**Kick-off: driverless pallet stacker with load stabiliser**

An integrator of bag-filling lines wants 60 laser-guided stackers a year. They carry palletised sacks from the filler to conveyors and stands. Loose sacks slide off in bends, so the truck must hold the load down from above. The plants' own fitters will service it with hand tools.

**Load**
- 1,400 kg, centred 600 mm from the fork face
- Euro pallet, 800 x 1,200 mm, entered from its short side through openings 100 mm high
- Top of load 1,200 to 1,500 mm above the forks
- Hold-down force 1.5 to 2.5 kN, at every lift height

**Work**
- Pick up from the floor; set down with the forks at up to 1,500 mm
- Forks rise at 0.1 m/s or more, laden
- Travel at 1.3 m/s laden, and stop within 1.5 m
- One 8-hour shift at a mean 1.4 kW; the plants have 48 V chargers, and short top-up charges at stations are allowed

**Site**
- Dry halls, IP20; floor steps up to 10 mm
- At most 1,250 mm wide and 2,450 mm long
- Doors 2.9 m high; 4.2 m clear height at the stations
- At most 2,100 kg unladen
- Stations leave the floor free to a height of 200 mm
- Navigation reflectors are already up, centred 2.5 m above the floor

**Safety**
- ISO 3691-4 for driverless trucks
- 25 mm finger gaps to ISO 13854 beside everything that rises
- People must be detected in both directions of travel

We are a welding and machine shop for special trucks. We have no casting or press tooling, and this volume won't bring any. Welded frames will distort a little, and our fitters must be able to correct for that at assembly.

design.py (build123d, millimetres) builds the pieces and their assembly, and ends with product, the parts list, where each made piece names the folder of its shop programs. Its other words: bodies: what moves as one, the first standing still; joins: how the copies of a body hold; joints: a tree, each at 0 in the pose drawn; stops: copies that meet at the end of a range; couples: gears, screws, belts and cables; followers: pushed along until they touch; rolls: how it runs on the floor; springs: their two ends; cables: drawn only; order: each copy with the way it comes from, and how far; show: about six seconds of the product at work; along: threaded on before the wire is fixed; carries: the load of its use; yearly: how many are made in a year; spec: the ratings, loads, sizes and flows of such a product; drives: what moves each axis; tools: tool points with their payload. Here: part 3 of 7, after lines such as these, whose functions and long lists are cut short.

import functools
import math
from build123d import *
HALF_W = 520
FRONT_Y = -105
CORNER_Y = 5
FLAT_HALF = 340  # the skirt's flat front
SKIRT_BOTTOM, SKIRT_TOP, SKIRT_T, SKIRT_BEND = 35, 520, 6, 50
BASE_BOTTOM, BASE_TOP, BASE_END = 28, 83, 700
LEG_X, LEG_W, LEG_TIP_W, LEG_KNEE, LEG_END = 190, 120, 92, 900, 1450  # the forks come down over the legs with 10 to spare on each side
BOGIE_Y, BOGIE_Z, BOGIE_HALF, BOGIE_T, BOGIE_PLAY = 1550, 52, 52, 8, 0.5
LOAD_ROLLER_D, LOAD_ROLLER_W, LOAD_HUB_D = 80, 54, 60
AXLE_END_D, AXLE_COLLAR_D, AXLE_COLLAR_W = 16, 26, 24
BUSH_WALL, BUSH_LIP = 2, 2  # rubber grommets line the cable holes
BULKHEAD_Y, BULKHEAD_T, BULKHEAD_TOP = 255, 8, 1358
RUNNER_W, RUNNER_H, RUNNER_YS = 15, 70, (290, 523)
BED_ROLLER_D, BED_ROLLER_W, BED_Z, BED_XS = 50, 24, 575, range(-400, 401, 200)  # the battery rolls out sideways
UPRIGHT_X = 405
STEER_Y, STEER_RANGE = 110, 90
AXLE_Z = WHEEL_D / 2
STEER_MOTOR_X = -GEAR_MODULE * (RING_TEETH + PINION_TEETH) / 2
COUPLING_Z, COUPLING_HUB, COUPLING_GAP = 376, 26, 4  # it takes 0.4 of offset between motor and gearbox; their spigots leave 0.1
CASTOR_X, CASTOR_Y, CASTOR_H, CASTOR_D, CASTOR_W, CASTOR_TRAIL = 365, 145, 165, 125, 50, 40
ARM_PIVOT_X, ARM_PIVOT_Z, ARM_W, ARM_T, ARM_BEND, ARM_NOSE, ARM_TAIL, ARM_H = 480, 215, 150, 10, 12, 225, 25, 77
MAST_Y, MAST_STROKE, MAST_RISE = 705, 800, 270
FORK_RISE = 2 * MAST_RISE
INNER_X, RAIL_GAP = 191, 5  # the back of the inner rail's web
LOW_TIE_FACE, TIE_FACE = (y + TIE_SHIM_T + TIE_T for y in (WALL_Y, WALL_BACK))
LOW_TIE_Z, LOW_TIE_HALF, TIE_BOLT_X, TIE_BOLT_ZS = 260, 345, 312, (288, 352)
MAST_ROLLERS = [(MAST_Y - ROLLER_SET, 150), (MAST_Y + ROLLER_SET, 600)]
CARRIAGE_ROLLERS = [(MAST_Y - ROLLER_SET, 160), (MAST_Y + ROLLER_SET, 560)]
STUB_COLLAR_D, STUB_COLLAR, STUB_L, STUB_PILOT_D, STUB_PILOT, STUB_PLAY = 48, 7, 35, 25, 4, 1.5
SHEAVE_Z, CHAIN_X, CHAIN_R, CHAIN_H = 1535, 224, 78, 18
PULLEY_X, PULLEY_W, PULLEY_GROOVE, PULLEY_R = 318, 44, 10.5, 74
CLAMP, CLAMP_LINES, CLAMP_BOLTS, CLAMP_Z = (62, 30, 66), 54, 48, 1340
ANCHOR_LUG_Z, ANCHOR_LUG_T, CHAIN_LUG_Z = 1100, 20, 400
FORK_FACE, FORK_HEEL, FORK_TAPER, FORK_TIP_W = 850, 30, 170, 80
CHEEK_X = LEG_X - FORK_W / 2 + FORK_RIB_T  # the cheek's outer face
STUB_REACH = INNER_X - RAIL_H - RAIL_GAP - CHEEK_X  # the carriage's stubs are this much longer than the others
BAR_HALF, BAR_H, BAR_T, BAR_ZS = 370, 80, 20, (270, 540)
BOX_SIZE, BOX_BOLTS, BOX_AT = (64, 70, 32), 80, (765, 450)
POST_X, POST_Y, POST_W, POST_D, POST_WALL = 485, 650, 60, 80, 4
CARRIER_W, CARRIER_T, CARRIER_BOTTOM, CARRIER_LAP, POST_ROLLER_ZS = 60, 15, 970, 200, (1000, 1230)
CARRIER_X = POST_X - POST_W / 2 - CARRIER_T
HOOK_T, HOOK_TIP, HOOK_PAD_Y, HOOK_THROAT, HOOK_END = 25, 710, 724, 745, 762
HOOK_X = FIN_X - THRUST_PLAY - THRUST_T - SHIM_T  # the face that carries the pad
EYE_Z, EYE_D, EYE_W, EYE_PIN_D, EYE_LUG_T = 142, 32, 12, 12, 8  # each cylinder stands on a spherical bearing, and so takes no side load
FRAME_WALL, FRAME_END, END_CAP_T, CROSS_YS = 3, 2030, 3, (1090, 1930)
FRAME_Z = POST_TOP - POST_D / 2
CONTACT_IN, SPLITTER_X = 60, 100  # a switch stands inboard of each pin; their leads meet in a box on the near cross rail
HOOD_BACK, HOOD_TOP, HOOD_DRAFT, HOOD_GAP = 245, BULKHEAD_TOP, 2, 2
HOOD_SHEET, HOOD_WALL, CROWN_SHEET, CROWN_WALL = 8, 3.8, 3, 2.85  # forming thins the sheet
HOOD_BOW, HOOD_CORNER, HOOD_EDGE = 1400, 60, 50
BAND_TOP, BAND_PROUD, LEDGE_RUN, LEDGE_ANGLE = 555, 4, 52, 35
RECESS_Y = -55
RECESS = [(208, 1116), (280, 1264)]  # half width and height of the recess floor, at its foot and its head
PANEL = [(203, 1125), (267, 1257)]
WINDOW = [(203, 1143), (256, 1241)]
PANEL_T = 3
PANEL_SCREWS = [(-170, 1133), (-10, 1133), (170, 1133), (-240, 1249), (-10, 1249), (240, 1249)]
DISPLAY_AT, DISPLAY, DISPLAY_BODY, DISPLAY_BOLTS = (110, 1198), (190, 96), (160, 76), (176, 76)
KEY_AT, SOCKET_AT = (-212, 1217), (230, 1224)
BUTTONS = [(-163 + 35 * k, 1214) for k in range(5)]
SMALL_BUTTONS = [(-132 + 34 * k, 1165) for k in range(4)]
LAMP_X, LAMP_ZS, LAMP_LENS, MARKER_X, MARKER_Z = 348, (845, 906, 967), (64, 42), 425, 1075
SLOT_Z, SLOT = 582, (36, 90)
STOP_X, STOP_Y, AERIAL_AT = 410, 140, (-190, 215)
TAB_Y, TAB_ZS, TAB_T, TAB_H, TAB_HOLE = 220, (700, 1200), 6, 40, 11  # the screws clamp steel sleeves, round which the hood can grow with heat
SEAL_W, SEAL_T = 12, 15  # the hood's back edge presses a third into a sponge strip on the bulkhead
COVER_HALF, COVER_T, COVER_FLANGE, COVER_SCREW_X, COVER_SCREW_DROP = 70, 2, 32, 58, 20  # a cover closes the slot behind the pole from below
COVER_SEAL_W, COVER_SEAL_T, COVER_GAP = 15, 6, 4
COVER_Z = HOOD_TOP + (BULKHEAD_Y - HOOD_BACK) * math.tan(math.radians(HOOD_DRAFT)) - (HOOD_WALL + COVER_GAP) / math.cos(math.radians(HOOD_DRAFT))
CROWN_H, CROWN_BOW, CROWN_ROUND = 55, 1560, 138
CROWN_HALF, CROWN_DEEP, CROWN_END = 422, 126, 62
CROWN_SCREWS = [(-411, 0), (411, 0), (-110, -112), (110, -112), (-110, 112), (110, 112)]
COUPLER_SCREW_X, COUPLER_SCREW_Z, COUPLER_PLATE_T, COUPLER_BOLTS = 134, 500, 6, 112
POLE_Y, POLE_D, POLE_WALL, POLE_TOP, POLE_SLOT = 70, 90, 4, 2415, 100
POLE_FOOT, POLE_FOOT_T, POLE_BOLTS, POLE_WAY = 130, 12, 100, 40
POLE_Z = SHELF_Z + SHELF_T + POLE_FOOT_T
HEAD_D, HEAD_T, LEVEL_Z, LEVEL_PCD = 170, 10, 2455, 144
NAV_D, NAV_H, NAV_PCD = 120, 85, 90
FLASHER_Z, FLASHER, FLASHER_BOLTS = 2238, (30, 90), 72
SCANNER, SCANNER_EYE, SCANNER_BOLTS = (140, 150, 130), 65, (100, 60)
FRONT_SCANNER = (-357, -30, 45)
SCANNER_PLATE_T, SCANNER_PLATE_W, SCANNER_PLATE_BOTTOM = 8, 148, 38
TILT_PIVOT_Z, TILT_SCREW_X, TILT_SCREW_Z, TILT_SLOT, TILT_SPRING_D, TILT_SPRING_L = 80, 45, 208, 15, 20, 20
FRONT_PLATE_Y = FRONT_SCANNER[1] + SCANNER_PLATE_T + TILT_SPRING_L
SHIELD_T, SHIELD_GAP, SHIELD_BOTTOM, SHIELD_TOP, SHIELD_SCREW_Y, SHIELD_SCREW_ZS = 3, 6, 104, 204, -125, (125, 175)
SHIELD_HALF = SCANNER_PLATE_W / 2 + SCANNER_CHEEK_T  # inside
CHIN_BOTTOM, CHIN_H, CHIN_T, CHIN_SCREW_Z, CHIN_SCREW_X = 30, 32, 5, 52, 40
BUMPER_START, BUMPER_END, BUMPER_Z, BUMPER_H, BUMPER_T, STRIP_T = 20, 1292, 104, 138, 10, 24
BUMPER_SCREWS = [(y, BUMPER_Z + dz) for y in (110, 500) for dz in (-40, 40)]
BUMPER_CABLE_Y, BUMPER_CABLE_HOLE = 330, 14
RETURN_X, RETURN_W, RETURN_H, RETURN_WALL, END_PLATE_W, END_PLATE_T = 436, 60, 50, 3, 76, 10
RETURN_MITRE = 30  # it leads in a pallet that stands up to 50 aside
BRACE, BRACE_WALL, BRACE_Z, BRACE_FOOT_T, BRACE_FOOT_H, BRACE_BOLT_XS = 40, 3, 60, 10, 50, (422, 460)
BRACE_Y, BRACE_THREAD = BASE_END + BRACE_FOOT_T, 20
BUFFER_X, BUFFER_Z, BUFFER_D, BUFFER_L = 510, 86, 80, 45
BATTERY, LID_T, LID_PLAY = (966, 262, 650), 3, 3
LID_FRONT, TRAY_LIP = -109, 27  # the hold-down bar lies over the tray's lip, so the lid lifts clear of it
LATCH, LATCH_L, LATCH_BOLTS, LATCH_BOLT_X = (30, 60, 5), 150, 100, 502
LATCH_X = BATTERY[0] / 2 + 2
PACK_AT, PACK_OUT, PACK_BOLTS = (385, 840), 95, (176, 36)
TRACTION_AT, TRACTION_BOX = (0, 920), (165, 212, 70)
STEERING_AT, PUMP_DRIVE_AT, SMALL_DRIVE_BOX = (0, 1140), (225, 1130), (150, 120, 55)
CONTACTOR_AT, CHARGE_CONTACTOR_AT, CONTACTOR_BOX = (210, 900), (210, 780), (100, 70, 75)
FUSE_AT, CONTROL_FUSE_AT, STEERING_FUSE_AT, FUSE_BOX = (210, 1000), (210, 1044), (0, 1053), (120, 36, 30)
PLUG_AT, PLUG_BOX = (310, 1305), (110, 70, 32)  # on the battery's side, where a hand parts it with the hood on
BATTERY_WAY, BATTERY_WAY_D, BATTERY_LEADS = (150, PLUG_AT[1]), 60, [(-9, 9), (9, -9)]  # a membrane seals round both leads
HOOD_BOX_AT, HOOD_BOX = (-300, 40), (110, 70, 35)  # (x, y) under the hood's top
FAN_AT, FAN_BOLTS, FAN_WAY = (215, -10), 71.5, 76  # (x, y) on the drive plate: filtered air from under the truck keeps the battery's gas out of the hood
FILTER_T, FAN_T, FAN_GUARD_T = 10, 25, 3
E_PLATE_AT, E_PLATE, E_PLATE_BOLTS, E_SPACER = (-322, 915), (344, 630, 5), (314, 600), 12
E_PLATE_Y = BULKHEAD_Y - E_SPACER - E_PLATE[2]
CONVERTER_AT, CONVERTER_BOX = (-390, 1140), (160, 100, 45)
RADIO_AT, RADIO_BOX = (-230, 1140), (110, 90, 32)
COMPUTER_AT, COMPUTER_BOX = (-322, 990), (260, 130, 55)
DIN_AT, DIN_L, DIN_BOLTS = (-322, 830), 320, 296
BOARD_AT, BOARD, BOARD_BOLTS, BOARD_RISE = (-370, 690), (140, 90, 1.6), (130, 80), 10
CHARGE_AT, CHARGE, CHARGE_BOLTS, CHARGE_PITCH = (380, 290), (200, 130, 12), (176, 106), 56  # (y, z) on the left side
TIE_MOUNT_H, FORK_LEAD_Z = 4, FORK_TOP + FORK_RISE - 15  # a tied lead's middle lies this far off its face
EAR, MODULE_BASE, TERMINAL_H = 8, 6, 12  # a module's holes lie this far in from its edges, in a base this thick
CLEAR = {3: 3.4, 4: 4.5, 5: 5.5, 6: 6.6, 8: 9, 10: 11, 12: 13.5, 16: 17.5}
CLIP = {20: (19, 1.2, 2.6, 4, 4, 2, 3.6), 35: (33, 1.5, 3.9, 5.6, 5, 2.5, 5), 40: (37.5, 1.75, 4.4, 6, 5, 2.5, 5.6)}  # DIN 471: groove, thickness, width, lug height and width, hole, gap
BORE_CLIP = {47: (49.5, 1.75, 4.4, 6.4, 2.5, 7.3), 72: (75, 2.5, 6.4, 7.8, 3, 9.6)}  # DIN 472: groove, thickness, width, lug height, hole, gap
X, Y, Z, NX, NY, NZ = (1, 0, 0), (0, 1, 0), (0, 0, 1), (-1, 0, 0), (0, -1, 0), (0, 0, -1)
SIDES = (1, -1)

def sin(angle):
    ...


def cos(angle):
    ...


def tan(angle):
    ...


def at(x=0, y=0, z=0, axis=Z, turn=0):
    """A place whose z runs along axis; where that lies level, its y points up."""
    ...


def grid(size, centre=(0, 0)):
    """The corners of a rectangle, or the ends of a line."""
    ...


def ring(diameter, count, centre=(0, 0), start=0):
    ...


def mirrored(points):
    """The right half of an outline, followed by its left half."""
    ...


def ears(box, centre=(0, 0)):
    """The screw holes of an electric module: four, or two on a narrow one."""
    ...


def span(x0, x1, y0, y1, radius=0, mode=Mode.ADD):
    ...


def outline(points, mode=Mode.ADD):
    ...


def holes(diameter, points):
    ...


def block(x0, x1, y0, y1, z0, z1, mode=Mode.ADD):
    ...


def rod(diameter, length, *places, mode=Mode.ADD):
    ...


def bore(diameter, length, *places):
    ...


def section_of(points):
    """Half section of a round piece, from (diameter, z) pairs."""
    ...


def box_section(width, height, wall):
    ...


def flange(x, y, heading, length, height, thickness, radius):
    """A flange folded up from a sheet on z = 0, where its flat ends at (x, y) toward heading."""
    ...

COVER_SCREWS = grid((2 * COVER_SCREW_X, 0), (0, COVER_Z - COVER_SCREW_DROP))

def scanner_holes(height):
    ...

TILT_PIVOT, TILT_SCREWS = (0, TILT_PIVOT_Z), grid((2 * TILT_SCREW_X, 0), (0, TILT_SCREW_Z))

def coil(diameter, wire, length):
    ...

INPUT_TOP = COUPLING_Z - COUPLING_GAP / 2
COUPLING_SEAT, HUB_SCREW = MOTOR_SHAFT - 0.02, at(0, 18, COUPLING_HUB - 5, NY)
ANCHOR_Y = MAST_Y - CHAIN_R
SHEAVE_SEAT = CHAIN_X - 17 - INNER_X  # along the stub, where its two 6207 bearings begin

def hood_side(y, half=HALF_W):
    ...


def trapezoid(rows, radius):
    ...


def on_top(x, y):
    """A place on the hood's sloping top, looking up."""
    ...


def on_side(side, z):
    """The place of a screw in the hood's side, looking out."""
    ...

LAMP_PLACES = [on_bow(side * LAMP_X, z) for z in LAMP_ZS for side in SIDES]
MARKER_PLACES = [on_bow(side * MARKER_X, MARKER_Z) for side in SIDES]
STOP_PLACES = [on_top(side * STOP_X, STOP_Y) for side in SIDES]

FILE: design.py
TAB_PLACES = [on_side(side, z) for side in SIDES for z in TAB_ZS]
CROWN_PLACE = on_top(0, POLE_Y)


def hood_recess(inset):
    (foot_x, foot_z), (head_x, head_z) = RECESS
    slant = Vector(head_z - foot_z, 0, foot_x - head_x).normalized()
    walls = [((0, head_z), Vector(Z), 27), ((0, foot_z), Vector(NZ), 52), ((head_x, head_z), slant, 40), ((-head_x, head_z), Vector(-slant.X, 0, slant.Z), 40)]
    with BuildPart() as recess:
        block(-HALF_W, HALF_W, RECESS_Y + inset - 80, RECESS_Y + inset, foot_z - 200, head_z + 200)
        for (x, z), out, lean in walls:
            split(bisect_by=Plane((x, RECESS_Y, z), z_dir=out * cos(lean) + Vector(0, sin(lean), 0)).offset(inset), keep=Keep.BOTTOM)
        fillet([e for e in recess.edges() if abs(e.tangent_at(0).Y) > 0.1], 20 + inset)
        fillet(recess.faces().sort_by(Axis.Y)[-1].edges(), 5 + inset)
    return recess.part


def hood_band(inset, low, back):
    """The foot of the hood follows the skirt's facets, and runs into the bow in a ledge."""
    knee, rise = BAND_TOP - inset * tan((90 - LEDGE_ANGLE) / 2), LEDGE_RUN * tan(LEDGE_ANGLE)
    half, corner = HALF_W + BAND_PROUD, CORNER_Y - 5 * BAND_PROUD
    with BuildPart() as band:
        with BuildSketch(Plane.XY.offset(low)) as plan:
            outline(mirrored([(FLAT_HALF, FRONT_Y - BAND_PROUD), (hood_side(corner, half), corner), (hood_side(back + inset, half), back + inset)]))
            fillet([v for v in plan.vertices() if v.Y < CORNER_Y], HOOD_CORNER)
            if inset:
                offset(amount=-inset, kind=Kind.INTERSECTION)
        extrude(amount=knee + rise - low)
        top = band.faces().sort_by(Axis.Z)[-1]
        chamfer([e for e in top.edges() if e.center().Y < back - 5], LEDGE_RUN, rise, reference=top)
        fillet([e for e in band.edges() if abs(e.center().Z - knee) < 0.01 and e.center().Y < back - 5], 10 - inset)
    return band.part


@functools.cache
def hood_body(inset, past=30):
    """The hood as a solid, so far inside its outer face; it runs past the open foot and back."""
    low, back = SKIRT_TOP - past, HOOD_BACK + past
    end_y = CORNER_Y
    for _ in range(3):  # where the bow meets the side
        end_y = FRONT_Y + HOOD_BOW - math.sqrt(HOOD_BOW**2 - hood_side(end_y) ** 2)
    with BuildPart() as body:
        with BuildSketch(Plane.XY.offset(low)) as plan:
            with BuildLine():
                ThreePointArc((-hood_side(end_y), end_y), (0, FRONT_Y), (hood_side(end_y), end_y))
                Polyline(*mirrored([(hood_side(y), y) for y in (end_y, back + inset)]))
            make_face()
            fillet(plan.vertices().group_by(Axis.Y)[0], HOOD_CORNER)
            if inset:
                offset(amount=-inset, kind=Kind.INTERSECTION)
        extrude(amount=HOOD_TOP, dir=Z)
        split(bisect_by=Plane(on_top(0, 0)).offset(-inset), keep=Keep.BOTTOM)
        fillet([e for e in body.faces().sort_by(Axis.Z)[-1].edges() if e.center().Y < back - 5], HOOD_EDGE - inset)
        add(hood_recess(inset), mode=Mode.SUBTRACT)
        fillet(next(f for f in body.faces() if f.inner_wires()).inner_wires()[0].edges(), 10 - inset)
        add(hood_band(inset, low, back))
    return body.part


def pole_slot():
    with BuildSketch() as slot:
        Circle(POLE_SLOT / 2)
        span(-POLE_SLOT / 2, POLE_SLOT / 2, 0, HOOD_BACK)
    return slot.sketch


def make_hood():
    inward = Rot(180, 0, 0) * Pos(0, 0, -2)
    with BuildPart() as hood:
        add(hood_body(0))
        add(hood_body(HOOD_WALL), mode=Mode.SUBTRACT)
        split(bisect_by=Plane.XY.offset(SKIRT_TOP + HOOD_GAP))
        split(bisect_by=Plane.XZ.offset(-HOOD_BACK))
        with BuildSketch(Plane.XZ):
            add(trapezoid(WINDOW, 8))
            with Locations(*PANEL_SCREWS):
                Circle(CLEAR[4] / 2)
        extrude(amount=1 - RECESS_Y, mode=Mode.SUBTRACT)
        with BuildSketch(Plane.XZ):
            with Locations((0, SLOT_Z)):
                RectangleRounded(*SLOT, 14)
        extrude(amount=HOOD_BACK, mode=Mode.SUBTRACT)
        extrude(Pos(0, POLE_Y, HOOD_TOP - 20) * pole_slot(), amount=30, mode=Mode.SUBTRACT)
        bore(22.3, 10, *(place * inward for place in (*LAMP_PLACES, *MARKER_PLACES, *STOP_PLACES)))
        bore(16.2, 10, on_top(*AERIAL_AT) * inward)
        bore(TAB_HOLE, 10, *(place * inward for place in TAB_PLACES))
        bore(CLEAR[4], 10, *(CROWN_PLACE * Pos(x, y) * inward for x, y in CROWN_SCREWS))
    return hood.part


def make_hood_seal():
    """One side's strip: from the skirt round the corner to the slot cover, notched round the tabs."""
    with BuildPart() as seal:
        with BuildSketch():
            span(-HALF_W, HALF_W, 0, HOOD_TOP, HOOD_EDGE)
            span(SEAL_W - HALF_W, HALF_W - SEAL_W, 0, HOOD_TOP - SEAL_W, HOOD_EDGE - SEAL_W, Mode.SUBTRACT)
            span(COVER_HALF, HALF_W, SKIRT_TOP, HOOD_TOP, mode=Mode.INTERSECT)
            for z in TAB_ZS:
                span(0, HALF_W - HOOD_WALL + 0.5, z - TAB_H / 2, z + TAB_H / 2, mode=Mode.SUBTRACT)
        extrude(amount=SEAL_T)
    return seal.part


def make_slot_cover():
    """Its flange lies on the bulkhead; y is up, and z runs forward under the hood's sloping top."""
    reach, drop = BULKHEAD_Y - POLE_Y, COVER_T / cos(HOOD_DRAFT)
    fall = reach * tan(HOOD_DRAFT)
    corners = [(0, 0), (-drop - COVER_T * tan(HOOD_DRAFT), COVER_T)]
    with BuildPart() as cover:
        with BuildSketch(Plane.YZ) as side:
            outline([corners[0], (-COVER_FLANGE, 0), (-COVER_FLANGE, COVER_T), corners[1], (-fall - COVER_T * cos(HOOD_DRAFT), reach - COVER_T * sin(HOOD_DRAFT)), (-fall, reach)])
            for corner, radius in zip(corners, (2 * COVER_T, COVER_T)):
                fillet(side.vertices().sort_by_distance(corner)[0], radius)
        extrude(amount=COVER_HALF, both=True)
        bore(POLE_D + 2, 2 * COVER_T, Location((0, -fall, reach), (90 + HOOD_DRAFT, 0, 0)))
        bore(CLEAR[6], COVER_T, *(at(x, z - COVER_Z) for x, z in COVER_SCREWS))
    return cover.part


def make_cover_seal():
    with BuildPart() as seal:
        block(-COVER_SEAL_W / 2, COVER_SEAL_W / 2, 0, BULKHEAD_Y - POLE_Y - 2 * COVER_T, 0, COVER_SEAL_T)
    return seal.part


def crown_dome(inset):
    """A cap cut from a ring: bowed across the truck, rounded from front to back."""
    with BuildPart() as dome:
        with BuildSketch(Plane((0, 0, CROWN_H - CROWN_BOW), x_dir=Y, z_dir=(cos(20), 0, sin(20)))):
            with Locations((0, CROWN_BOW - CROWN_ROUND)):
                Circle(CROWN_ROUND - inset)
        revolve(axis=Axis((0, 0, CROWN_H - CROWN_BOW), Y), revolution_arc=40)
        block(-CROWN_HALF - 50, CROWN_HALF + 50, -2 * CROWN_DEEP, 2 * CROWN_DEEP, 0, 2 * CROWN_H, Mode.INTERSECT)
    return dome.part


def crown_outline():
    side = (CROWN_HALF**2 + CROWN_DEEP**2 - 2 * CROWN_HALF * CROWN_END) / (2 * (CROWN_DEEP - CROWN_END))
    reach = side / (side - CROWN_END)
    x, y = (CROWN_HALF - CROWN_END) * reach, CROWN_DEEP - side + (side - CROWN_DEEP) * reach
    with BuildSketch() as oval:
        with BuildLine():
            for way in SIDES:
                ThreePointArc((way * x, -way * y), (way * CROWN_HALF, 0), (way * x, way * y))
                ThreePointArc((way * x, way * y), (0, way * CROWN_DEEP), (-way * x, way * y))
        make_face()
    return oval.sketch


def make_crown():
    with BuildPart() as crown:
        extrude(crown_outline(), amount=CROWN_WALL, dir=Z)
        add(crown_dome(0))
        add(crown_dome(CROWN_WALL), mode=Mode.SUBTRACT)
        extrude(pole_slot(), amount=2 * CROWN_H, mode=Mode.SUBTRACT)
        bore(CLEAR[4], CROWN_WALL, *(at(x, y) for x, y in CROWN_SCREWS))
    return crown.part


def make_control_panel():
    with BuildPart() as panel:
        with BuildSketch():
            add(trapezoid(PANEL, 12))
            with Locations(DISPLAY_AT):
                RectangleRounded(DISPLAY_BODY[0] + 1, DISPLAY_BODY[1] + 1, 2, mode=Mode.SUBTRACT)
            holes(3, grid(DISPLAY_BOLTS, DISPLAY_AT))
            holes(22.3, [KEY_AT, *BUTTONS])
            holes(16.2, [SOCKET_AT, *SMALL_BUTTONS])
            holes(CLEAR[4], PANEL_SCREWS)
        extrude(amount=PANEL_T)
    return panel.part


def make_display():
    with BuildPart() as display:
        with BuildSketch():
            RectangleRounded(*DISPLAY, 4)
            holes(CLEAR[3], grid(DISPLAY_BOLTS))
        extrude(amount=4)
        block(-72, 72, -34, 34, 3, 4, Mode.SUBTRACT)  # glass
        with BuildSketch():
            RectangleRounded(*DISPLAY_BODY, 3)
        extrude(amount=-38)
        rod(14, 48, at(axis=NZ))
    return display.part


def panel_device(thread, head, rise, depth, dome):
    """A lamp or button: its head stands on z = 0, its threaded body and plug lie behind."""
    with BuildPart() as device:
        rod(head, rise)
        fillet(device.edges().group_by(Axis.Z)[-1], dome)
        rod(thread, 18, at(axis=NZ))
        rod(thread - 4, depth, at(axis=NZ))
    return device.part

def make_lamp():
    with BuildPart() as lamp:
        add(panel_device(22, 30, 4, 40, 1))
        with BuildSketch():
            SlotOverall(*LAMP_LENS)
        extrude(amount=14)
        fillet(lamp.faces().sort_by(Axis.Z)[-1].edges(), 11)
    return lamp.part


def make_marker_lamp():
    return panel_device(22, 32, 10, 40, 8)


def make_button():
    with BuildPart() as button:
        add(panel_device(22, 29, 7, 45, 1.5))
        rod(22, 10)
    return button.part


def make_small_button():
    with BuildPart() as button:
        add(panel_device(16, 20, 4, 32, 1))
        rod(13, 7)
    return button.part


def make_key_switch():
    with BuildPart() as switch:
        add(panel_device(22, 38, 9, 45, 2))
        rod(24, 18)
        block(-1.2, 1.2, -11, 11, 18, 38)  # the key's bow
    return switch.part


def make_pendant_socket():
    with BuildPart() as socket:
        add(panel_device(16, 22, 9, 28, 1))
        bore(13, 7, at(z=2))
    return socket.part


def make_stop_button():
    with BuildPart() as button:
        add(panel_device(22, 30, 20, 47, 1))
        rod(60, 19, at(z=20))
        fillet(button.edges().group_by(Axis.Z)[-1], 12)
    return button.part


def make_aerial():
    with BuildPart() as aerial:
        add(panel_device(16, 30, 10, 24, 3))
        rod(20, 76)
        fillet(aerial.edges().group_by(Axis.Z)[-1], 8)
    return aerial.part


def make_hood_box():
    """Gathers the leads of all that is fitted in the hood."""
    with BuildPart() as box:
        with BuildSketch():
            RectangleRounded(*HOOD_BOX[:2], 6)
        extrude(amount=HOOD_BOX[2])
    return box.part


def make_coupler_plate():
    with BuildPart() as plate:
        with BuildSketch() as face:
            outline(mirrored([(COUPLER_SCREW_X + 20, COUPLER_SCREW_Z - 17), (COUPLER_SCREW_X + 20, COUPLER_SCREW_Z + 17), (36, COUPLER_SCREW_Z + 17), (36, SLOT_Z + 70)]))
            fillet(face.vertices(), 6)
            with Locations((0, SLOT_Z)):
                RectangleRounded(SLOT[0] - 2, SLOT[1] - 2, 13, mode=Mode.SUBTRACT)
            holes(6, grid((2 * COUPLER_SCREW_X, 0), (0, COUPLER_SCREW_Z)))
            holes(4, grid((0, COUPLER_BOLTS), (0, SLOT_Z)))
        extrude(amount=COUPLER_PLATE_T)
    return plate.part


def make_data_coupler():
    """Talks to the conveyors through the slot in the hood."""
    with BuildPart() as coupler:
        with BuildSketch():
            RectangleRounded(44, COUPLER_BOLTS + 16, 4)
            holes(CLEAR[4], grid((0, COUPLER_BOLTS)))
        extrude(amount=MODULE_BASE)
        block(-20, 20, -45, 45, 0, 32)
        with BuildSketch():
            RectangleRounded(SLOT[0] - 4, SLOT[1] - 4, 12)
        extrude(amount=-COUPLER_PLATE_T - 4)
    return coupler.part


# Scanner pole
FLASHER_PLACES = [at(POLE_D / 2 * x, POLE_D / 2 * y, FLASHER_Z - POLE_Z, (x, y, 0)) for x, y in ring(2, 3, start=-90)]


def make_pole():
    inward = Rot(180, 0, 0)
    with BuildPart() as pole:
        rod(POLE_D, POLE_TOP - POLE_Z)
        bore(POLE_D - 2 * POLE_WALL, POLE_TOP - POLE_Z)
        bore(10, POLE_WALL + 1, *(place * inward for place in FLASHER_PLACES))
        bore(4, POLE_WALL + 1, *(place * Pos(x, y) * inward for place in FLASHER_PLACES for x, y in grid((0, FLASHER_BOLTS))))
    return pole.part


def make_pole_foot():
    with BuildPart() as foot:
        with BuildSketch():
            RectangleRounded(POLE_FOOT, POLE_FOOT, 15)
            holes(POLE_WAY, [(0, 0)])
            holes(CLEAR[10], grid((POLE_BOLTS, POLE_BOLTS)))
        extrude(amount=POLE_FOOT_T)
    return foot.part


def make_pole_head():
    with BuildPart() as head:
        with BuildSketch():
            Circle(HEAD_D / 2)
            holes(POLE_WAY, [(0, 0)])
            holes(CLEAR[6], ring(LEVEL_PCD, 3, start=90))
        extrude(amount=HEAD_T)
    return head.part


def make_levelling_plate():
    with BuildPart() as plate:
        with BuildSketch():
            Circle(HEAD_D / 2)
            holes(POLE_WAY, [(0, 0)])
            holes(CLEAR[6], [*ring(LEVEL_PCD, 3, start=90), *ring(NAV_PCD, 3, start=30)])
        extrude(amount=HEAD_T)
    return plate.part


def make_navigation_scanner():
    with BuildPart() as scanner:
        rod(NAV_D, NAV_H)
        fillet(scanner.edges().group_by(Axis.Z)[-1], 12)
        revolve(section_of([(NAV_D - 4, 38), (NAV_D, 38), (NAV_D, 58), (NAV_D - 4, 58)]), Axis.Z, mode=Mode.SUBTRACT)  # window
        rod(18, 14, at(axis=NZ))
        bore(6, 14, *(at(x, y) for x, y in ring(NAV_PCD, 3, start=30)))
    return scanner.part


def make_scanner_beacon():
    with BuildPart() as beacon:
        rod(46, 26)
        fillet(beacon.edges().group_by(Axis.Z)[-1], 10)
    return beacon.part


def make_flasher():
    with BuildPart() as lamp:
        with BuildSketch():
            RectangleRounded(*FLASHER, 12)
            holes(CLEAR[4], grid((0, FLASHER_BOLTS)))
        extrude(amount=5)
        with BuildSketch():
            RectangleRounded(FLASHER[0] - 2, FLASHER_BOLTS - 12, 10)
        extrude(amount=14)
        fillet(lamp.edges().group_by(Axis.Z)[-1], 6)
    return lamp.part


# Safety scanners: the back lies on z = 0, y is up
def make_scanner_housing():
    width, height, depth = SCANNER
    with BuildPart() as housing:
        block(-width / 2, width / 2, SCANNER_EYE, height, 0, depth)
        fillet(housing.edges().filter_by(Axis.Y).group_by(Axis.Z)[-1], 20)
        block(-width / 2, width / 2, 0, SCANNER_EYE, 0, 22)
        rod(16, 14, at(0, height, 20, Y))
        bore(6, 14, *(at(x, y) for x, y in scanner_holes(0)))
    return housing.part


def make_scanner_window():
    with BuildPart() as window:
        revolve(section_of([(0, 0), (104, 0), (84, SCANNER_EYE - 14), (0, SCANNER_EYE - 14)]), Axis.Z)
    return window.part


def make_scanner_carrier():
    with BuildPart() as carrier:
        with BuildSketch():
            span(-SCANNER[0] / 2, SCANNER[0] / 2, FRONT_SCANNER[2], TILT_SCREW_Z + 14, 6)
            holes(CLEAR[6], scanner_holes(FRONT_SCANNER[2]))
            holes(8, [TILT_PIVOT])
            with Locations(*TILT_SCREWS):
                SlotOverall(TILT_SLOT, CLEAR[8] + 1, mode=Mode.SUBTRACT)
        extrude(amount=SCANNER_PLATE_T)
    return carrier.part


def make_scanner_spring():  # drawn as the envelope of its coils
    return coil(TILT_SPRING_D, TILT_SPRING_D / 4, TILT_SPRING_L)


SHIELD_DEEP = SCANNER[2] + SHIELD_GAP + SHIELD_T


def make_scanner_shield():
    """Lies on its front face; y is the height above the floor."""
    flat, top = SHIELD_HALF - SHIELD_T, SHIELD_TOP - 2 * SHIELD_T
    with BuildPart() as shield:
        with BuildSketch():
            span(-flat, flat, SHIELD_BOTTOM, top)
            with Locations(*grid((2 * flat, 0), (0, top))):
                Rectangle(2 * SHIELD_T, 2 * SHIELD_T, mode=Mode.SUBTRACT)
        extrude(amount=SHIELD_T)
        for side in SIDES:
            add(flange(side * flat, (SHIELD_BOTTOM + top - SHIELD_T) / 2, 90 - side * 90, top - SHIELD_T - SHIELD_BOTTOM, SHIELD_DEEP - 25, SHIELD_T, SHIELD_T))
        add(flange(0, top, 90, 2 * (flat - SHIELD_T), 80, SHIELD_T, SHIELD_T))
        with BuildSketch(Plane.XZ.offset(-top)):  # sight of the status lamps
            with Locations((0, 40)):
                SlotOverall(84, 44)
        extrude(amount=-3 * SHIELD_T, mode=Mode.SUBTRACT)
        bore(CLEAR[5], 2 * SCANNER[0], *(at(-SCANNER[0], z, SHIELD_DEEP + SHIELD_SCREW_Y - FRONT_SCANNER[1], X) for z in SHIELD_SCREW_ZS))
    return shield.part


def make_scanner_chin():
    """Guards the window from below, and butts on the front scanner plate; y = 0 is the scanner's back."""
    face, width = FRONT_PLATE_Y - FRONT_SCANNER[1], SCANNER_PLATE_W - 2
    front, back = 2 * CHIN_T - SHIELD_DEEP, face - 2 * CHIN_T
    with BuildPart() as chin:
        block(-width / 2, width / 2, front, back, 0, CHIN_T)
        add(flange(0, front, -90, width, CHIN_H, CHIN_T, CHIN_T))
        add(flange(0, back, 90, width, CHIN_H, CHIN_T, CHIN_T))
        bore(6, CHIN_T, *(at(side * CHIN_SCREW_X, face, CHIN_SCREW_Z - CHIN_BOTTOM, NY) for side in SIDES))
    return chin.part


# Side bumpers: x runs along the truck's y
def make_bumper_rail():
    with BuildPart() as rail:
        with BuildSketch():
            span(BUMPER_START, BUMPER_END, -BUMPER_H / 2, BUMPER_H / 2)
            holes(CLEAR[6] + 0.4, [(y, z - BUMPER_Z) for y, z in BUMPER_SCREWS])
            holes(BUMPER_CABLE_HOLE, [(BUMPER_CABLE_Y, 0)])
        extrude(amount=BUMPER_T)
    return rail.part


def make_bumper_strip():
    with BuildPart() as strip:
        block(BUMPER_START, BUMPER_END, 3 - BUMPER_H / 2, BUMPER_H / 2 - 3, 0, STRIP_T)
        chamfer(strip.edges().group_by(Axis.Z)[-1], 6)
        bore(13, STRIP_T, *(at(y, z - BUMPER_Z) for y, z in BUMPER_SCREWS))
    return strip.part


def make_bumper_return():
    with BuildPart() as tube:
        extrude(Pos(0, 0, -RETURN_W) * box_section(RETURN_W, RETURN_H, RETURN_WALL), amount=HALF_W - RETURN_X + RETURN_W)
        split(bisect_by=Plane(RETURN_CUT))
    return tube.part


RETURN_CUT = Rot(0, -RETURN_MITRE, 0)


def make_bumper_brace():
    """Stiffens the length of the rail that stands out behind the body."""
    with BuildPart() as tube:
        extrude(box_section(BRACE, BRACE, BRACE_WALL), amount=BUMPER_END - BRACE_Y)
        bore(6, BRACE_WALL, at(0, -BRACE / 2, (BUMPER_END - BRACE_Y) / 2, Y))  # vent
    return tube.part


def make_bumper_foot():
    with BuildPart() as foot:
        with BuildSketch():
            span(UPRIGHT_X, HALF_W, -BRACE_FOOT_H / 2, BRACE_FOOT_H / 2, 5)
            holes(CLEAR[10] + 1, [(x, 0) for x in BRACE_BOLT_XS])
        extrude(amount=BRACE_FOOT_T)
    return foot.part


def make_return_cap():
    with BuildPart() as cap:
        with BuildSketch():
            RectangleRounded(round(RETURN_W / cos(RETURN_MITRE)), RETURN_H, 2 * RETURN_WALL)
            holes(6, [(0, 0)])  # vent
        extrude(amount=RETURN_WALL)
    return cap.part


def make_bumper_end_plate():
    with BuildPart() as plate:
        with BuildSketch():
            RectangleRounded(END_PLATE_W, BUMPER_H, 5)
            holes(10, [(0, BUFFER_Z - BUMPER_Z)])
        extrude(amount=END_PLATE_T)
    return plate.part


def make_end_buffer():
    with BuildPart() as buffer:
        rod(BUFFER_D, BUFFER_L)
        fillet(buffer.edges().group_by(Axis.Z)[-1], 25)
        rod(10, END_PLATE_T, at(axis=NZ))
    return buffer.part


# Battery
CELL_PITCH = (159, 62)
CELLS = [((i - 2.5) * CELL_PITCH[0], (j - 1.5) * CELL_PITCH[1]) for i in range(6) for j in range(4)]
CELL_TOP, CELL_POST = BATTERY[2] - 35, 52
END_POLES = [(CELLS[k][0] + CELL_POST, CELLS[k][1]) for k in (-4, -8)]
FILL_Z, FILL_D, FILL_OFFSET, FILL_Y = CELL_TOP + 22, 8, 12, 62  # the filling line runs over the caps, beside the poles


def make_battery_tray():
    length, width, height = BATTERY
    with BuildPart() as tray:
        with BuildSketch():
            RectangleRounded(length, width, 6)
        extrude(amount=height)
        block(6 - length / 2, length / 2 - 6, 7 - width / 2, width / 2 - 7, 6, height, Mode.SUBTRACT)
        block(6 - length / 2, length / 2 - 6, 7 - width / 2, TRAY_LIP - width / 2, height - 3, height)
        bore(28, length, at(-length / 2, 0, height - 20, X))  # lifting eyes
        bore(FILL_D + 1, 6, at(-length / 2, FILL_Y, FILL_Z, X))
        rod(16, 8, at(-length / 2, -FILL_Y, FILL_Z - 10, NX))  # level indicator
    return tray.part


def make_battery_cells():
    with BuildPart() as cells:
        block(6 - BATTERY[0] / 2, BATTERY[0] / 2 - 6, 7 - BATTERY[1] / 2, BATTERY[1] / 2 - 7, 6, CELL_TOP - 12)
        with BuildSketch(Plane.XY.offset(CELL_TOP - 12)):
            with Locations(*CELLS):
                Rectangle(CELL_PITCH[0] - 4, CELL_PITCH[1] - 4)
        extrude(amount=12)
        with BuildSketch(Plane.XY.offset(CELL_TOP)):
            with Locations(*CELLS):  # filler caps
                Circle(17)
            with Locations(*((x + (CELL_POST if k % 2 else -CELL_POST), y + CELL_PITCH[1] / 2) for k, (x, y) in enumerate(CELLS) if k % 4 < 3)):  # cell links
                SlotOverall(CELL_PITCH[1] + 28, 26, rotation=90)
        extrude(amount=18)
    return cells.part


def make_filling_line():
    """Float plugs on all cells, fed from a coupling at the battery's open left end."""
    rows, first, last, wall = sorted({y + FILL_OFFSET for _, y in CELLS}), CELLS[0][0] - CELL_POST, CELLS[-1][0], -BATTERY[0] / 2
    with BuildPart() as line:
        rod(34, FILL_D + 1, *(at(x, y, CELL_TOP + 18) for x, y in CELLS))
        rod(FILL_D - 1, last - first, *(at(first, y, FILL_Z, X) for y in rows))
        rod(FILL_D, rows[-1] - rows[0] + 2 * FILL_D, at(first, rows[0] - FILL_D, FILL_Z, Y))
        rod(FILL_D - 1, first - wall + 1, at(first, FILL_Y, FILL_Z, NX))
        rod(20, 26, at(wall, FILL_Y, FILL_Z, NX))
    return line.part


def make_battery_lid():
    """Its vents, too narrow for a finger, lie over 500 from the plug; its rim drops into the tray. Raised at the back, it draws off its two leads."""
    length, width, _ = BATTERY
    with BuildPart() as lid:
        with BuildSketch():
            span(-length / 2, length / 2, LID_FRONT, width / 2, 6)
            with Locations(*((x, y) for x in range(-440, -239, 20) for y in (-40, 60))):
                SlotOverall(80, 6, rotation=90, mode=Mode.SUBTRACT)
        extrude(amount=LID_T)
        with BuildSketch():
            for inset, mode in ((0.5, Mode.ADD), (3.5, Mode.SUBTRACT)):
                span(6 + inset - length / 2, length / 2 - 6 - inset, TRAY_LIP + inset - width / 2, width / 2 - 7 - inset, mode=mode)
        extrude(amount=-6)
        with BuildSketch():
            with Locations(*((x, y - 10) for x, y in END_POLES)):
                SlotCenterToCenter(20, 14, rotation=90)
        extrude(amount=6, both=True, mode=Mode.SUBTRACT)
    return lid.part


def make_bed_roller_stud():
    top = BED_ROLLER_W + 3
    with BuildPart() as stud:
        revolve(section_of([(0, -RUNNER_W), (11, -RUNNER_W), (12, 0.5 - RUNNER_W), (12, 0), (24, 0), (24, 0.9), (20, 0.9), (20, top - 1.9), (24, top - 1.9), (24, top), (0, top)]), Axis.Z)
        hex_socket(8, top, 6)
    return stud.part


def make_bed_roller():
    with BuildPart() as roller:
        rod(BED_ROLLER_D, BED_ROLLER_W, at(z=1))
        chamfer(roller.edges().filter_by(GeomType.CIRCLE), 1)
        bore(20.1, BED_ROLLER_W, at(z=1))
    return roller.part


def make_battery_stop():
    foot, height, wall = LATCH
    with BuildPart() as latch:
        with BuildSketch():
            span(0, foot, 0, wall)
            span(0, wall, 0, height)
        extrude(amount=LATCH_L)
        bore(CLEAR[8], wall, *(at(LATCH_BOLT_X - LATCH_X, 0, (LATCH_L + side * LATCH_BOLTS) / 2, Y) for side in SIDES))
    return latch.part


# Hydraulic power pack: y is up, z stands out from the bulkhead
PORT_XS, PORT_OUT, COIL_D, COIL_OFFSETS = range(-60, 61, 24), PACK_OUT + 100, 32, range(-54, 55, 36)


def make_pack_manifold():
    with BuildPart() as manifold:
        with BuildSketch():
            RectangleRounded(PACK_BOLTS[0] + 28, 60, 8)
            holes(CLEAR[8], grid(PACK_BOLTS))
        extrude(amount=12)
        block(-72, 72, -40, 40, 12, PACK_OUT + 75)
        block(-72, 72, -40, 30, PACK_OUT + 75, PORT_OUT + 25)  # valve block
        rod(20, 18, *(at(x, -40, PORT_OUT, NY) for x in PORT_XS))
    return manifold.part


def make_pump_motor():
    with BuildPart() as motor:
        revolve(section_of([(0, 0), (136, 0), (136, 18), (125, 18), (125, 205), (129, 205), (129, 240), (110, 250), (0, 250)]), Axis.Z)
        rod(10, 18, *(at(x, 0, 250) for x in (-25, 25)))
    return motor.part


def make_oil_tank():
    with BuildPart() as tank:
        rod(180, 280)
        fillet(tank.edges().group_by(Axis.Z)[-1], 25)
        rod(30, 114, at(z=24, axis=(-cos(40), sin(40), 0)))
        rod(36, 42, at(-114 * cos(40), 114 * sin(40)))  # filler with breather
        bore(172, 250, at(z=4))
    return tank.part


def make_valve_coils():
    with BuildPart() as coils:
        rod(COIL_D, 52, *(at(x) for x in COIL_OFFSETS))
        rod(18, 62, *(at(x) for x in COIL_OFFSETS))
    return coils.part


# Electrics: each module's base lies on z = 0, y is up
def module(box, screw, posts=(), sockets=(), fins=0):
    """posts: bolt terminals on the lid; sockets: keyed plugs on the lid."""
    width, height, depth = box
    with BuildPart() as unit:
        with BuildSketch():
            RectangleRounded(width, height, 5)
            holes(CLEAR[screw], ears(box))
        extrude(amount=MODULE_BASE)
        with BuildSketch():
            RectangleRounded(width - 4 * EAR - 2, height - 2, 5)
        extrude(amount=depth)
        for k in range(fins):
            x = (k - (fins - 1) / 2) * 14
            block(x - 3, x + 3, 0, height / 2, depth - 10, depth, Mode.SUBTRACT)
        if posts:
            rod(16, TERMINAL_H, *(at(x, y, depth) for x, y in posts))
        for x, y in sockets:
            block(x - 13, x + 13, y - 8, y + 8, depth, depth + TERMINAL_H)
    return unit.part


TRACTION_POSTS, TRACTION_SOCKET = [(-40, -85), (0, -85), (40, -85), (-10, 20), (40, 20)], (-40, 80)
SMALL_POSTS, SMALL_SOCKET = [(-35, -42), (0, -42), (0, 10), (35, 10)], (-35, 42)
CONTACTOR_POSTS, CONTACTOR_SOCKET, FUSE_POSTS = [(-18, 15), (18, 15)], (0, -20), [(-28, 0), (28, 0)]
CONVERTER_SOCKETS, RADIO_SOCKETS, COMPUTER_SOCKETS = [(-30, -30), (30, -30)], [(0, -28), (0, 28)], [(x, -45) for x in range(-90, 91, 30)]
HOOD_SOCKETS = [(0, 18), (0, -18)]


def make_traction_controller():
    return module(TRACTION_BOX, 6, TRACTION_POSTS, [TRACTION_SOCKET])


def make_small_controller():
    return module(SMALL_DRIVE_BOX, 6, SMALL_POSTS, [SMALL_SOCKET])


def make_contactor():
    return module(CONTACTOR_BOX, 6, CONTACTOR_POSTS, [CONTACTOR_SOCKET])


def make_fuse():
    return module(FUSE_BOX, 6, FUSE_POSTS)


def make_battery_plug():
    return module(PLUG_BOX, 6)


def make_hood_socket():
    return module(PLUG_BOX, 6, sockets=HOOD_SOCKETS)


def make_converter():
    return module(CONVERTER_BOX, 4, sockets=CONVERTER_SOCKETS, fins=8)


def make_radio():
    return module(RADIO_BOX, 4, sockets=RADIO_SOCKETS)


def make_computer():
    return module(COMPUTER_BOX, 4, sockets=COMPUTER_SOCKETS, fins=14)


def make_electrical_plate():
    with BuildPart() as plate:
        with BuildSketch():
            with Locations(E_PLATE_AT):
                RectangleRounded(*E_PLATE[:2], 8)
            holes(CLEAR[6], grid(E_PLATE_BOLTS, E_PLATE_AT))
            holes(4, [*PLATE_MODULE_HOLES, *grid((DIN_BOLTS, 0), DIN_AT)])
            holes(3, BOARD_POSTS)
        extrude(amount=E_PLATE[2])
    return plate.part


PLATE_MODULE_HOLES = [*ears(CONVERTER_BOX, CONVERTER_AT), *ears(RADIO_BOX, RADIO_AT), *ears(COMPUTER_BOX, COMPUTER_AT)]


def make_din_rail():  # EN 60715, 35 x 7.5
    with BuildPart() as rail:
        with BuildSketch(Plane.YZ):
            outline(mirrored([(13.5, 0), (13.5, 6.5), (17.5, 6.5), (17.5, 7.5), (12.5, 7.5), (12.5, 1)]))
        extrude(amount=DIN_L / 2, both=True)
        bore(CLEAR[4], 1, *(at(x, y) for x, y in grid((DIN_BOLTS, 0))))
    return rail.part


def din_module(width, height, depth):
    with BuildPart() as unit:
        block(-width / 2, width / 2, -height / 2, height / 2, 4, depth)
        block(-width / 2, width / 2, -17.5, 17.5, 6.5, 7.5, Mode.SUBTRACT)  # it clips over the rail's lips
        block(-width / 2, width / 2, -16, 16, 4, 6.5, Mode.SUBTRACT)
        for side in SIDES:  # steps for the plug-in terminals
            block(-width / 2, width / 2, side * height / 2 - 14, side * height / 2 + 14, depth - 18, depth, Mode.SUBTRACT)
    return unit.part


def make_safety_controller():
    return din_module(112, 96, 95)


def make_safety_relay():
    return din_module(22.5, 96, 95)


def make_io_module():
    return din_module(72, 96, 75)


def make_terminal_row():
    return din_module(70, 64, 50)


BOARD_HOLES = [*grid(BOARD_BOLTS), *grid((0, BOARD_BOLTS[1]))]
BOARD_POSTS = [(BOARD_AT[0] + x, BOARD_AT[1] + z) for x, z in BOARD_HOLES]


def make_output_board():
    with BuildPart() as board:
        with BuildSketch():
            Rectangle(*BOARD[:2])
            holes(3.2, BOARD_HOLES)
        extrude(amount=BOARD[2])
    return board.part


def make_horn():
    with BuildPart() as horn:
        with BuildSketch():
            with Locations((0, -30)):
                SlotOverall(84, 22, rotation=90)
            holes(CLEAR[6], [(0, 0)])
        extrude(amount=MODULE_BASE)
        add(Pos(0, -60, 0) * horn_body())
    return horn.part


def horn_body():
    with BuildPart() as body:
        revolve(section_of([(0, 2), (44, 2), (50, 22), (88, 26), (88, 34), (70, 38), (0, 40)]), Axis.Z)
    return body.part


def make_fan():
    with BuildPart() as fan:
        with BuildSketch():
            RectangleRounded(80, 80, 4)
            holes(FAN_WAY, [(0, 0)])
            holes(CLEAR[4], grid((FAN_BOLTS, FAN_BOLTS)))
        extrude(amount=FAN_T)
        rod(34, FAN_T - 2)
        block(-39, 39, -2, 2, 0, 2)
        with Locations((0, 0, 13)):
            with PolarLocations(25, 7):
                Box(21, 16, 1.5, rotation=(40, 0, 0))
    return fan.part


def make_fan_guard():
    with BuildPart() as guard:
        with BuildSketch():
            RectangleRounded(80, 80, 4)
            for diameter in (76, 58, 40, 22):
                Circle(diameter / 2, mode=Mode.SUBTRACT)
                Circle(diameter / 2 - 6)
            Rectangle(80, 3)
            Rectangle(3, 80)
            holes(CLEAR[4], grid((FAN_BOLTS, FAN_BOLTS)))
        extrude(amount=FAN_GUARD_T)
    return guard.part


def make_fan_filter():
    with BuildPart() as cassette:
        with BuildSketch():
            RectangleRounded(80, 80, 4)
            holes(CLEAR[4], grid((FAN_BOLTS, FAN_BOLTS)))
        extrude(amount=FILTER_T)
        bore(FAN_WAY, 2, at(), at(z=FILTER_T, axis=NZ))  # the mat lies back from both faces
    return cassette.part


def make_charge_base():
    with BuildPart() as base:
        with BuildSketch():
            RectangleRounded(*CHARGE[:2], 8)
            holes(CLEAR[6], grid(CHARGE_BOLTS))
        extrude(amount=CHARGE[2])
        rod(24, 16, *(at(x, y, 0, NZ) for x, y in grid((0, CHARGE_PITCH))))
    return base.part


def make_charge_contacts():
    with BuildPart() as contacts:
        with BuildSketch():
            with Locations(*grid((0, CHARGE_PITCH))):
                RectangleRounded(150, 40, 5)
        extrude(amount=4)
        chamfer(contacts.edges().group_by(Axis.Z)[-1], 2)
    return contacts.part


def make_tie_mount():
    with BuildPart() as mount:
        block(-8, 8, -10, 10, 0, 1.2)
        block(-3, 3, -2, 2, 0, TIE_MOUNT_H)
        rod(7.6, 4, at(0, -2, TIE_MOUNT_H, Y))
        bore(5, 4, at(0, -2, TIE_MOUNT_H, Y))
    return mount.part


def make_earth_strap():
    with BuildPart() as strap:
        with BuildSketch(Plane.YZ):
            outline([(-12, 0), (-12, -2), (14, -2), (44, 1 - BASE_BOTTOM), (90, 1 - BASE_BOTTOM), (90, 3 - BASE_BOTTOM), (45, 3 - BASE_BOTTOM), (15, 0)])
        extrude(amount=12, both=True)
        bore(CLEAR[8], 2, at(axis=NZ))
    return strap.part


# Standard parts
ACROSS_FLATS = {3: 5.5, 4: 7, 6: 10, 10: 16, 12: 18, 16: 24}


def hexagon(flats, height, z=0, mode=Mode.ADD):
    extrude(Pos(0, 0, z) * Face(Wire.make_polygon([(x, y, 0) for x, y in ring(flats / cos(30), 6)])), amount=height, mode=mode)


def hex_socket(flats, top, depth):
    hexagon(flats, depth, top - depth, Mode.SUBTRACT)


@functools.cache
def make_cap_screw(d, length):  # ISO 4762
    head = {3: 5.5, 4: 7, 5: 8.5, 6: 10, 8: 13, 10: 16, 12: 18}[d]
    with BuildPart() as screw:
        revolve(section_of([(0, -length), (d - 1, -length), (d, 0.5 - length), (d, 0), (head, 0), (head, 0.9 * d), (head - 0.2 * d, d), (0, d)]), Axis.Z)
        hex_socket(0.8 * d, d, 0.55 * d)
    return screw.part


@functools.cache
def make_button_screw(d, length):  # ISO 7380
    head, height = {3: 5.7, 4: 7.6, 5: 9.5, 6: 10.5}[d], 0.55 * d
    with BuildPart() as screw:
        revolve(section_of([(0, -length), (d - 1, -length), (d, 0.5 - length), (d, 0), (head, 0), (head, 0.15 * height), (0.8 * head, 0.65 * height), (0.45 * head, height), (0, height)]), Axis.Z)
        hex_socket(0.62 * d, height, 0.6 * height)
    return screw.part


@functools.cache
def make_countersunk_screw(d, length):  # ISO 10642
    with BuildPart() as screw:
        revolve(section_of([(0, -length), (d - 1, -length), (d, 0.5 - length), (d, -0.62 * d), (2.24 * d, 0), (0, 0)]), Axis.Z)
        hex_socket(0.62 * d, 0, 0.4 * d)
    return screw.part


@functools.cache
def make_bolt(d, length):  # ISO 4017
    with BuildPart() as bolt:
        hexagon(ACROSS_FLATS[d], {6: 4, 10: 6.4, 12: 7.5, 16: 10}[d])
        rod(d, length, at(axis=NZ))
    return bolt.part


@functools.cache
def make_nut(d, flats, height, collar=0):
    with BuildPart() as nut:
        hexagon(flats, height)
        if collar:
            rod(collar, 2)
        bore(d, height)
    return nut.part


@functools.cache
def make_ring(inside, outside, height):  # washers and spacers
    return coil(outside, (outside - inside) / 2, height)


def make_lock_nut(d, height, overall):  # ISO 10511, with a nylon insert
    with BuildPart() as nut:
        hexagon(ACROSS_FLATS[d], height)
        rod(0.89 * ACROSS_FLATS[d], overall)
        bore(d, overall)
    return nut.part


def make_threaded_rod(d, length):
    with BuildPart() as stud:
        rod(d, length, at(axis=NZ))
    return stud.part


def make_set_screw(d, length):  # ISO 4026
    with BuildPart() as screw:
        revolve(section_of([(0, -length), (d - 1.2, -length), (d, 0.6 - length), (d, 0), (0, 0)]), Axis.Z)
        hex_socket(d / 2, 0, 0.6 * d)
    return screw.part


def make_standoff(d, height, stud):
    with BuildPart() as standoff:
        hexagon(ACROSS_FLATS[d], height)
        rod(d, stud, at(axis=NZ))
        bore(d, height - 3, at(z=height, axis=NZ))
    return standoff.part


def make_bush(inside, outside, length, collar, thickness):
    """Its flange stands on z = 0."""
    with BuildPart() as bush:
        revolve(section_of([(inside, thickness), (collar, thickness), (collar, 0), (outside, 0), (outside, thickness - length), (inside, thickness - length)]), Axis.Z)
    return bush.part


def make_grommet(hole, length):
    return make_bush(hole - 2 * BUSH_WALL, hole, length + BUSH_LIP, hole + 6, BUSH_LIP)


def make_battery_grommet():
    with BuildPart() as grommet:
        add(make_grommet(BATTERY_WAY_D, BULKHEAD_T))
        rod(BATTERY_WAY_D, BUSH_LIP)
        bore(12, BUSH_LIP, *(at(x, z) for x, z in BATTERY_LEADS))
    return grommet.part


def race(inside, outside):
    return inside + 0.32 * (outside - inside)


def make_inner_ring(inside, outside, width):
    return make_ring(inside, race(inside, outside), width)


def make_outer_ring(inside, outside, width):
    """With its balls and seals, which lie back from the faces."""
    gap, back = race(inside, outside) + 0.04, outside - 0.25 * (outside - inside)
    with BuildPart() as outer:
        revolve(section_of([(gap, 0.3), (back, 0.3), (back, 0), (outside - 1, 0), (outside, 0.5), (outside, width - 0.5), (outside - 1, width), (back, width), (back, width - 0.3), (gap, width - 0.3)]), Axis.Z)
    return outer.part


@functools.cache
def make_shaft_circlip(size):  # DIN 471
    groove, thickness, width, lug, lug_width, hole, gap = CLIP[size]
    inner, across = groove / 2, (gap + lug_width) / 2
    with BuildPart() as clip:
        with BuildSketch() as flat:
            with Locations((0, 0.2 * width)):
                Circle(inner + 0.8 * width)
            with Locations(*grid((2 * across, 0), (0, -0.6 * inner))):
                Rectangle(lug_width, inner + lug, align=(Align.CENTER, Align.MAX))
            Circle(inner + lug, mode=Mode.INTERSECT)
            Circle(inner, mode=Mode.SUBTRACT)
            Rectangle(gap, inner + 2 * lug, align=(Align.CENTER, Align.MAX), mode=Mode.SUBTRACT)
            fillet(flat.vertices(), 0.15 * width)
            holes(hole, grid((2 * across, 0), (0, -math.sqrt((inner + lug - hole) ** 2 - across**2))))
        extrude(amount=thickness)
    return clip.part


def make_bore_circlip(size):  # DIN 472
    groove, thickness, width, lug, hole, gap = BORE_CLIP[size]
    outer, across = groove / 2, gap / 2 + hole
    with BuildPart() as clip:
        with BuildSketch():
            Circle(outer)
            holes(groove - 1.6 * width, [(0, -0.2 * width)])
            span(-across - hole, across + hole, -outer, lug + 1 - outer)
            Circle(outer, mode=Mode.INTERSECT)
            span(-gap / 2, gap / 2, -groove, 0, mode=Mode.SUBTRACT)
            holes(hole, grid((2 * across, 0), (0, lug + 1 - hole - outer)))
        extrude(amount=thickness)
    return clip.part


# Places
def on_bulkhead(x, z, out=0):
    return at(x, BULKHEAD_Y - out, z, NY)


def on_plate(x, z, out=0):
    return at(x, E_PLATE_Y - out, z, NY)


def behind(place, depth):
    """Where the nut of a panel device lies."""
    return place * Pos(0, 0, -depth) * Rot(180, 0, 0)


def outward(side):
    return X if side > 0 else NX


def flat_pair(x, thickness, y=0, z=0):
    """A right and a left plate that stand along the truck, with their inner faces x from the middle."""
    return [at(x, y, z, X), at(-x - thickness, y, z, X)]


def turned_pair(x, y, z, turn=0):
    """A right copy, and a left one that is turned half round."""
    return [at(x, y, z, turn=turn), at(-x, y, z, turn=turn + 180)]


def flipped_pair(x, y, z, thickness):
    """A right plate, and a left one that lies on its other face."""
    return [at(x, y, z), Location((-x, y, z + thickness), (0, 180, 0))]


LEGS = [side * LEG_X for side in SIDES]
LOAD_AXLES = [at(x, BOGIE_Y + dy, LOAD_ROLLER_D / 2, X) for x in LEGS for dy in (-BOGIE_HALF, BOGIE_HALF)]
LOAD_BEARINGS = [axle * Rot(turn, 0, 0) * Pos(0, 0, AXLE_COLLAR_W / 2) for axle in LOAD_AXLES for turn in (0, 180)]
ARM_ENDS = [at(side * ARM_PIVOT_X, CASTOR_Y, ARM_PIVOT_Z, way) for side in SIDES for way in (Y, NY)]
CASTORS = [at(side * CASTOR_X, CASTOR_Y, CASTOR_H) for side in SIDES]
STEER, SERVO = (0, STEER_Y), (STEER_MOTOR_X, STEER_Y)
WHEEL_PLACE = at(0, STEER_Y, AXLE_Z, X)
COUPLING_HUBS = [at(*STEER, INPUT_TOP, NZ), at(*STEER, INPUT_TOP + COUPLING_GAP)]
HUB_SCREWS = [behind(hub * HUB_SCREW, 0) for hub in COUPLING_HUBS]
STUBS = [*(at(side * INNER_X, y, z + MAST_RISE, outward(side)) for side in SIDES for y, z in MAST_ROLLERS),
         *(at(side * (CHEEK_X + STUB_REACH), y, z + FORK_RISE, outward(side)) for side in SIDES for y, z in CARRIAGE_ROLLERS),
         *(at(side * CARRIER_X, POST_Y, z, outward(-side)) for side in SIDES for z in POST_ROLLER_ZS)]

PAD_SEATS = [*(stub * Pos(0, 0, STUB_L) for stub in STUBS), *(at(side * HOOK_X, HOOK_PAD_Y, z, outward(side)) for side in SIDES for z in POST_ROLLER_ZS)]
TIE_BOLTS = [(side * TIE_BOLT_X, z) for side in SIDES for z in TIE_BOLT_ZS]
EYE_PLACES = [at(side * POST_X, POST_Y, EYE_Z + FORK_RISE, Y) for side in SIDES]
SHEAVE_STUBS = [at(side * INNER_X, MAST_Y, SHEAVE_Z + MAST_RISE, outward(side)) for side in SIDES]
SHEAVE_BEARINGS = [stub * Pos(0, 0, SHEAVE_SEAT + dz) for stub in SHEAVE_STUBS for dz in (0, 17)]
ANCHOR_SEATS = [*((side * CHAIN_X, ANCHOR_Y, ANCHOR_LUG_Z) for side in SIDES), *((side * CHAIN_X, MAST_Y + CHAIN_R, CHAIN_LUG_Z + FORK_RISE) for side in SIDES)]
BOXES = [*(at(side * BAR_HALF, BOX_AT[0], BOX_AT[1] + FORK_RISE, outward(-side)) for side in SIDES), at(SPLITTER_X, CROSS_YS[0] - POST_W / 2, FRAME_Z, NY)]
CLAMPS = [*(at(side * PULLEY_X, TIE_FACE, CLAMP_Z, Y) for side in SIDES), *(at(side * PULLEY_X, FORK_FACE - BAR_T, BAR_ZS[1] + BAR_H / 2 + FORK_RISE, NY) for side in SIDES)]
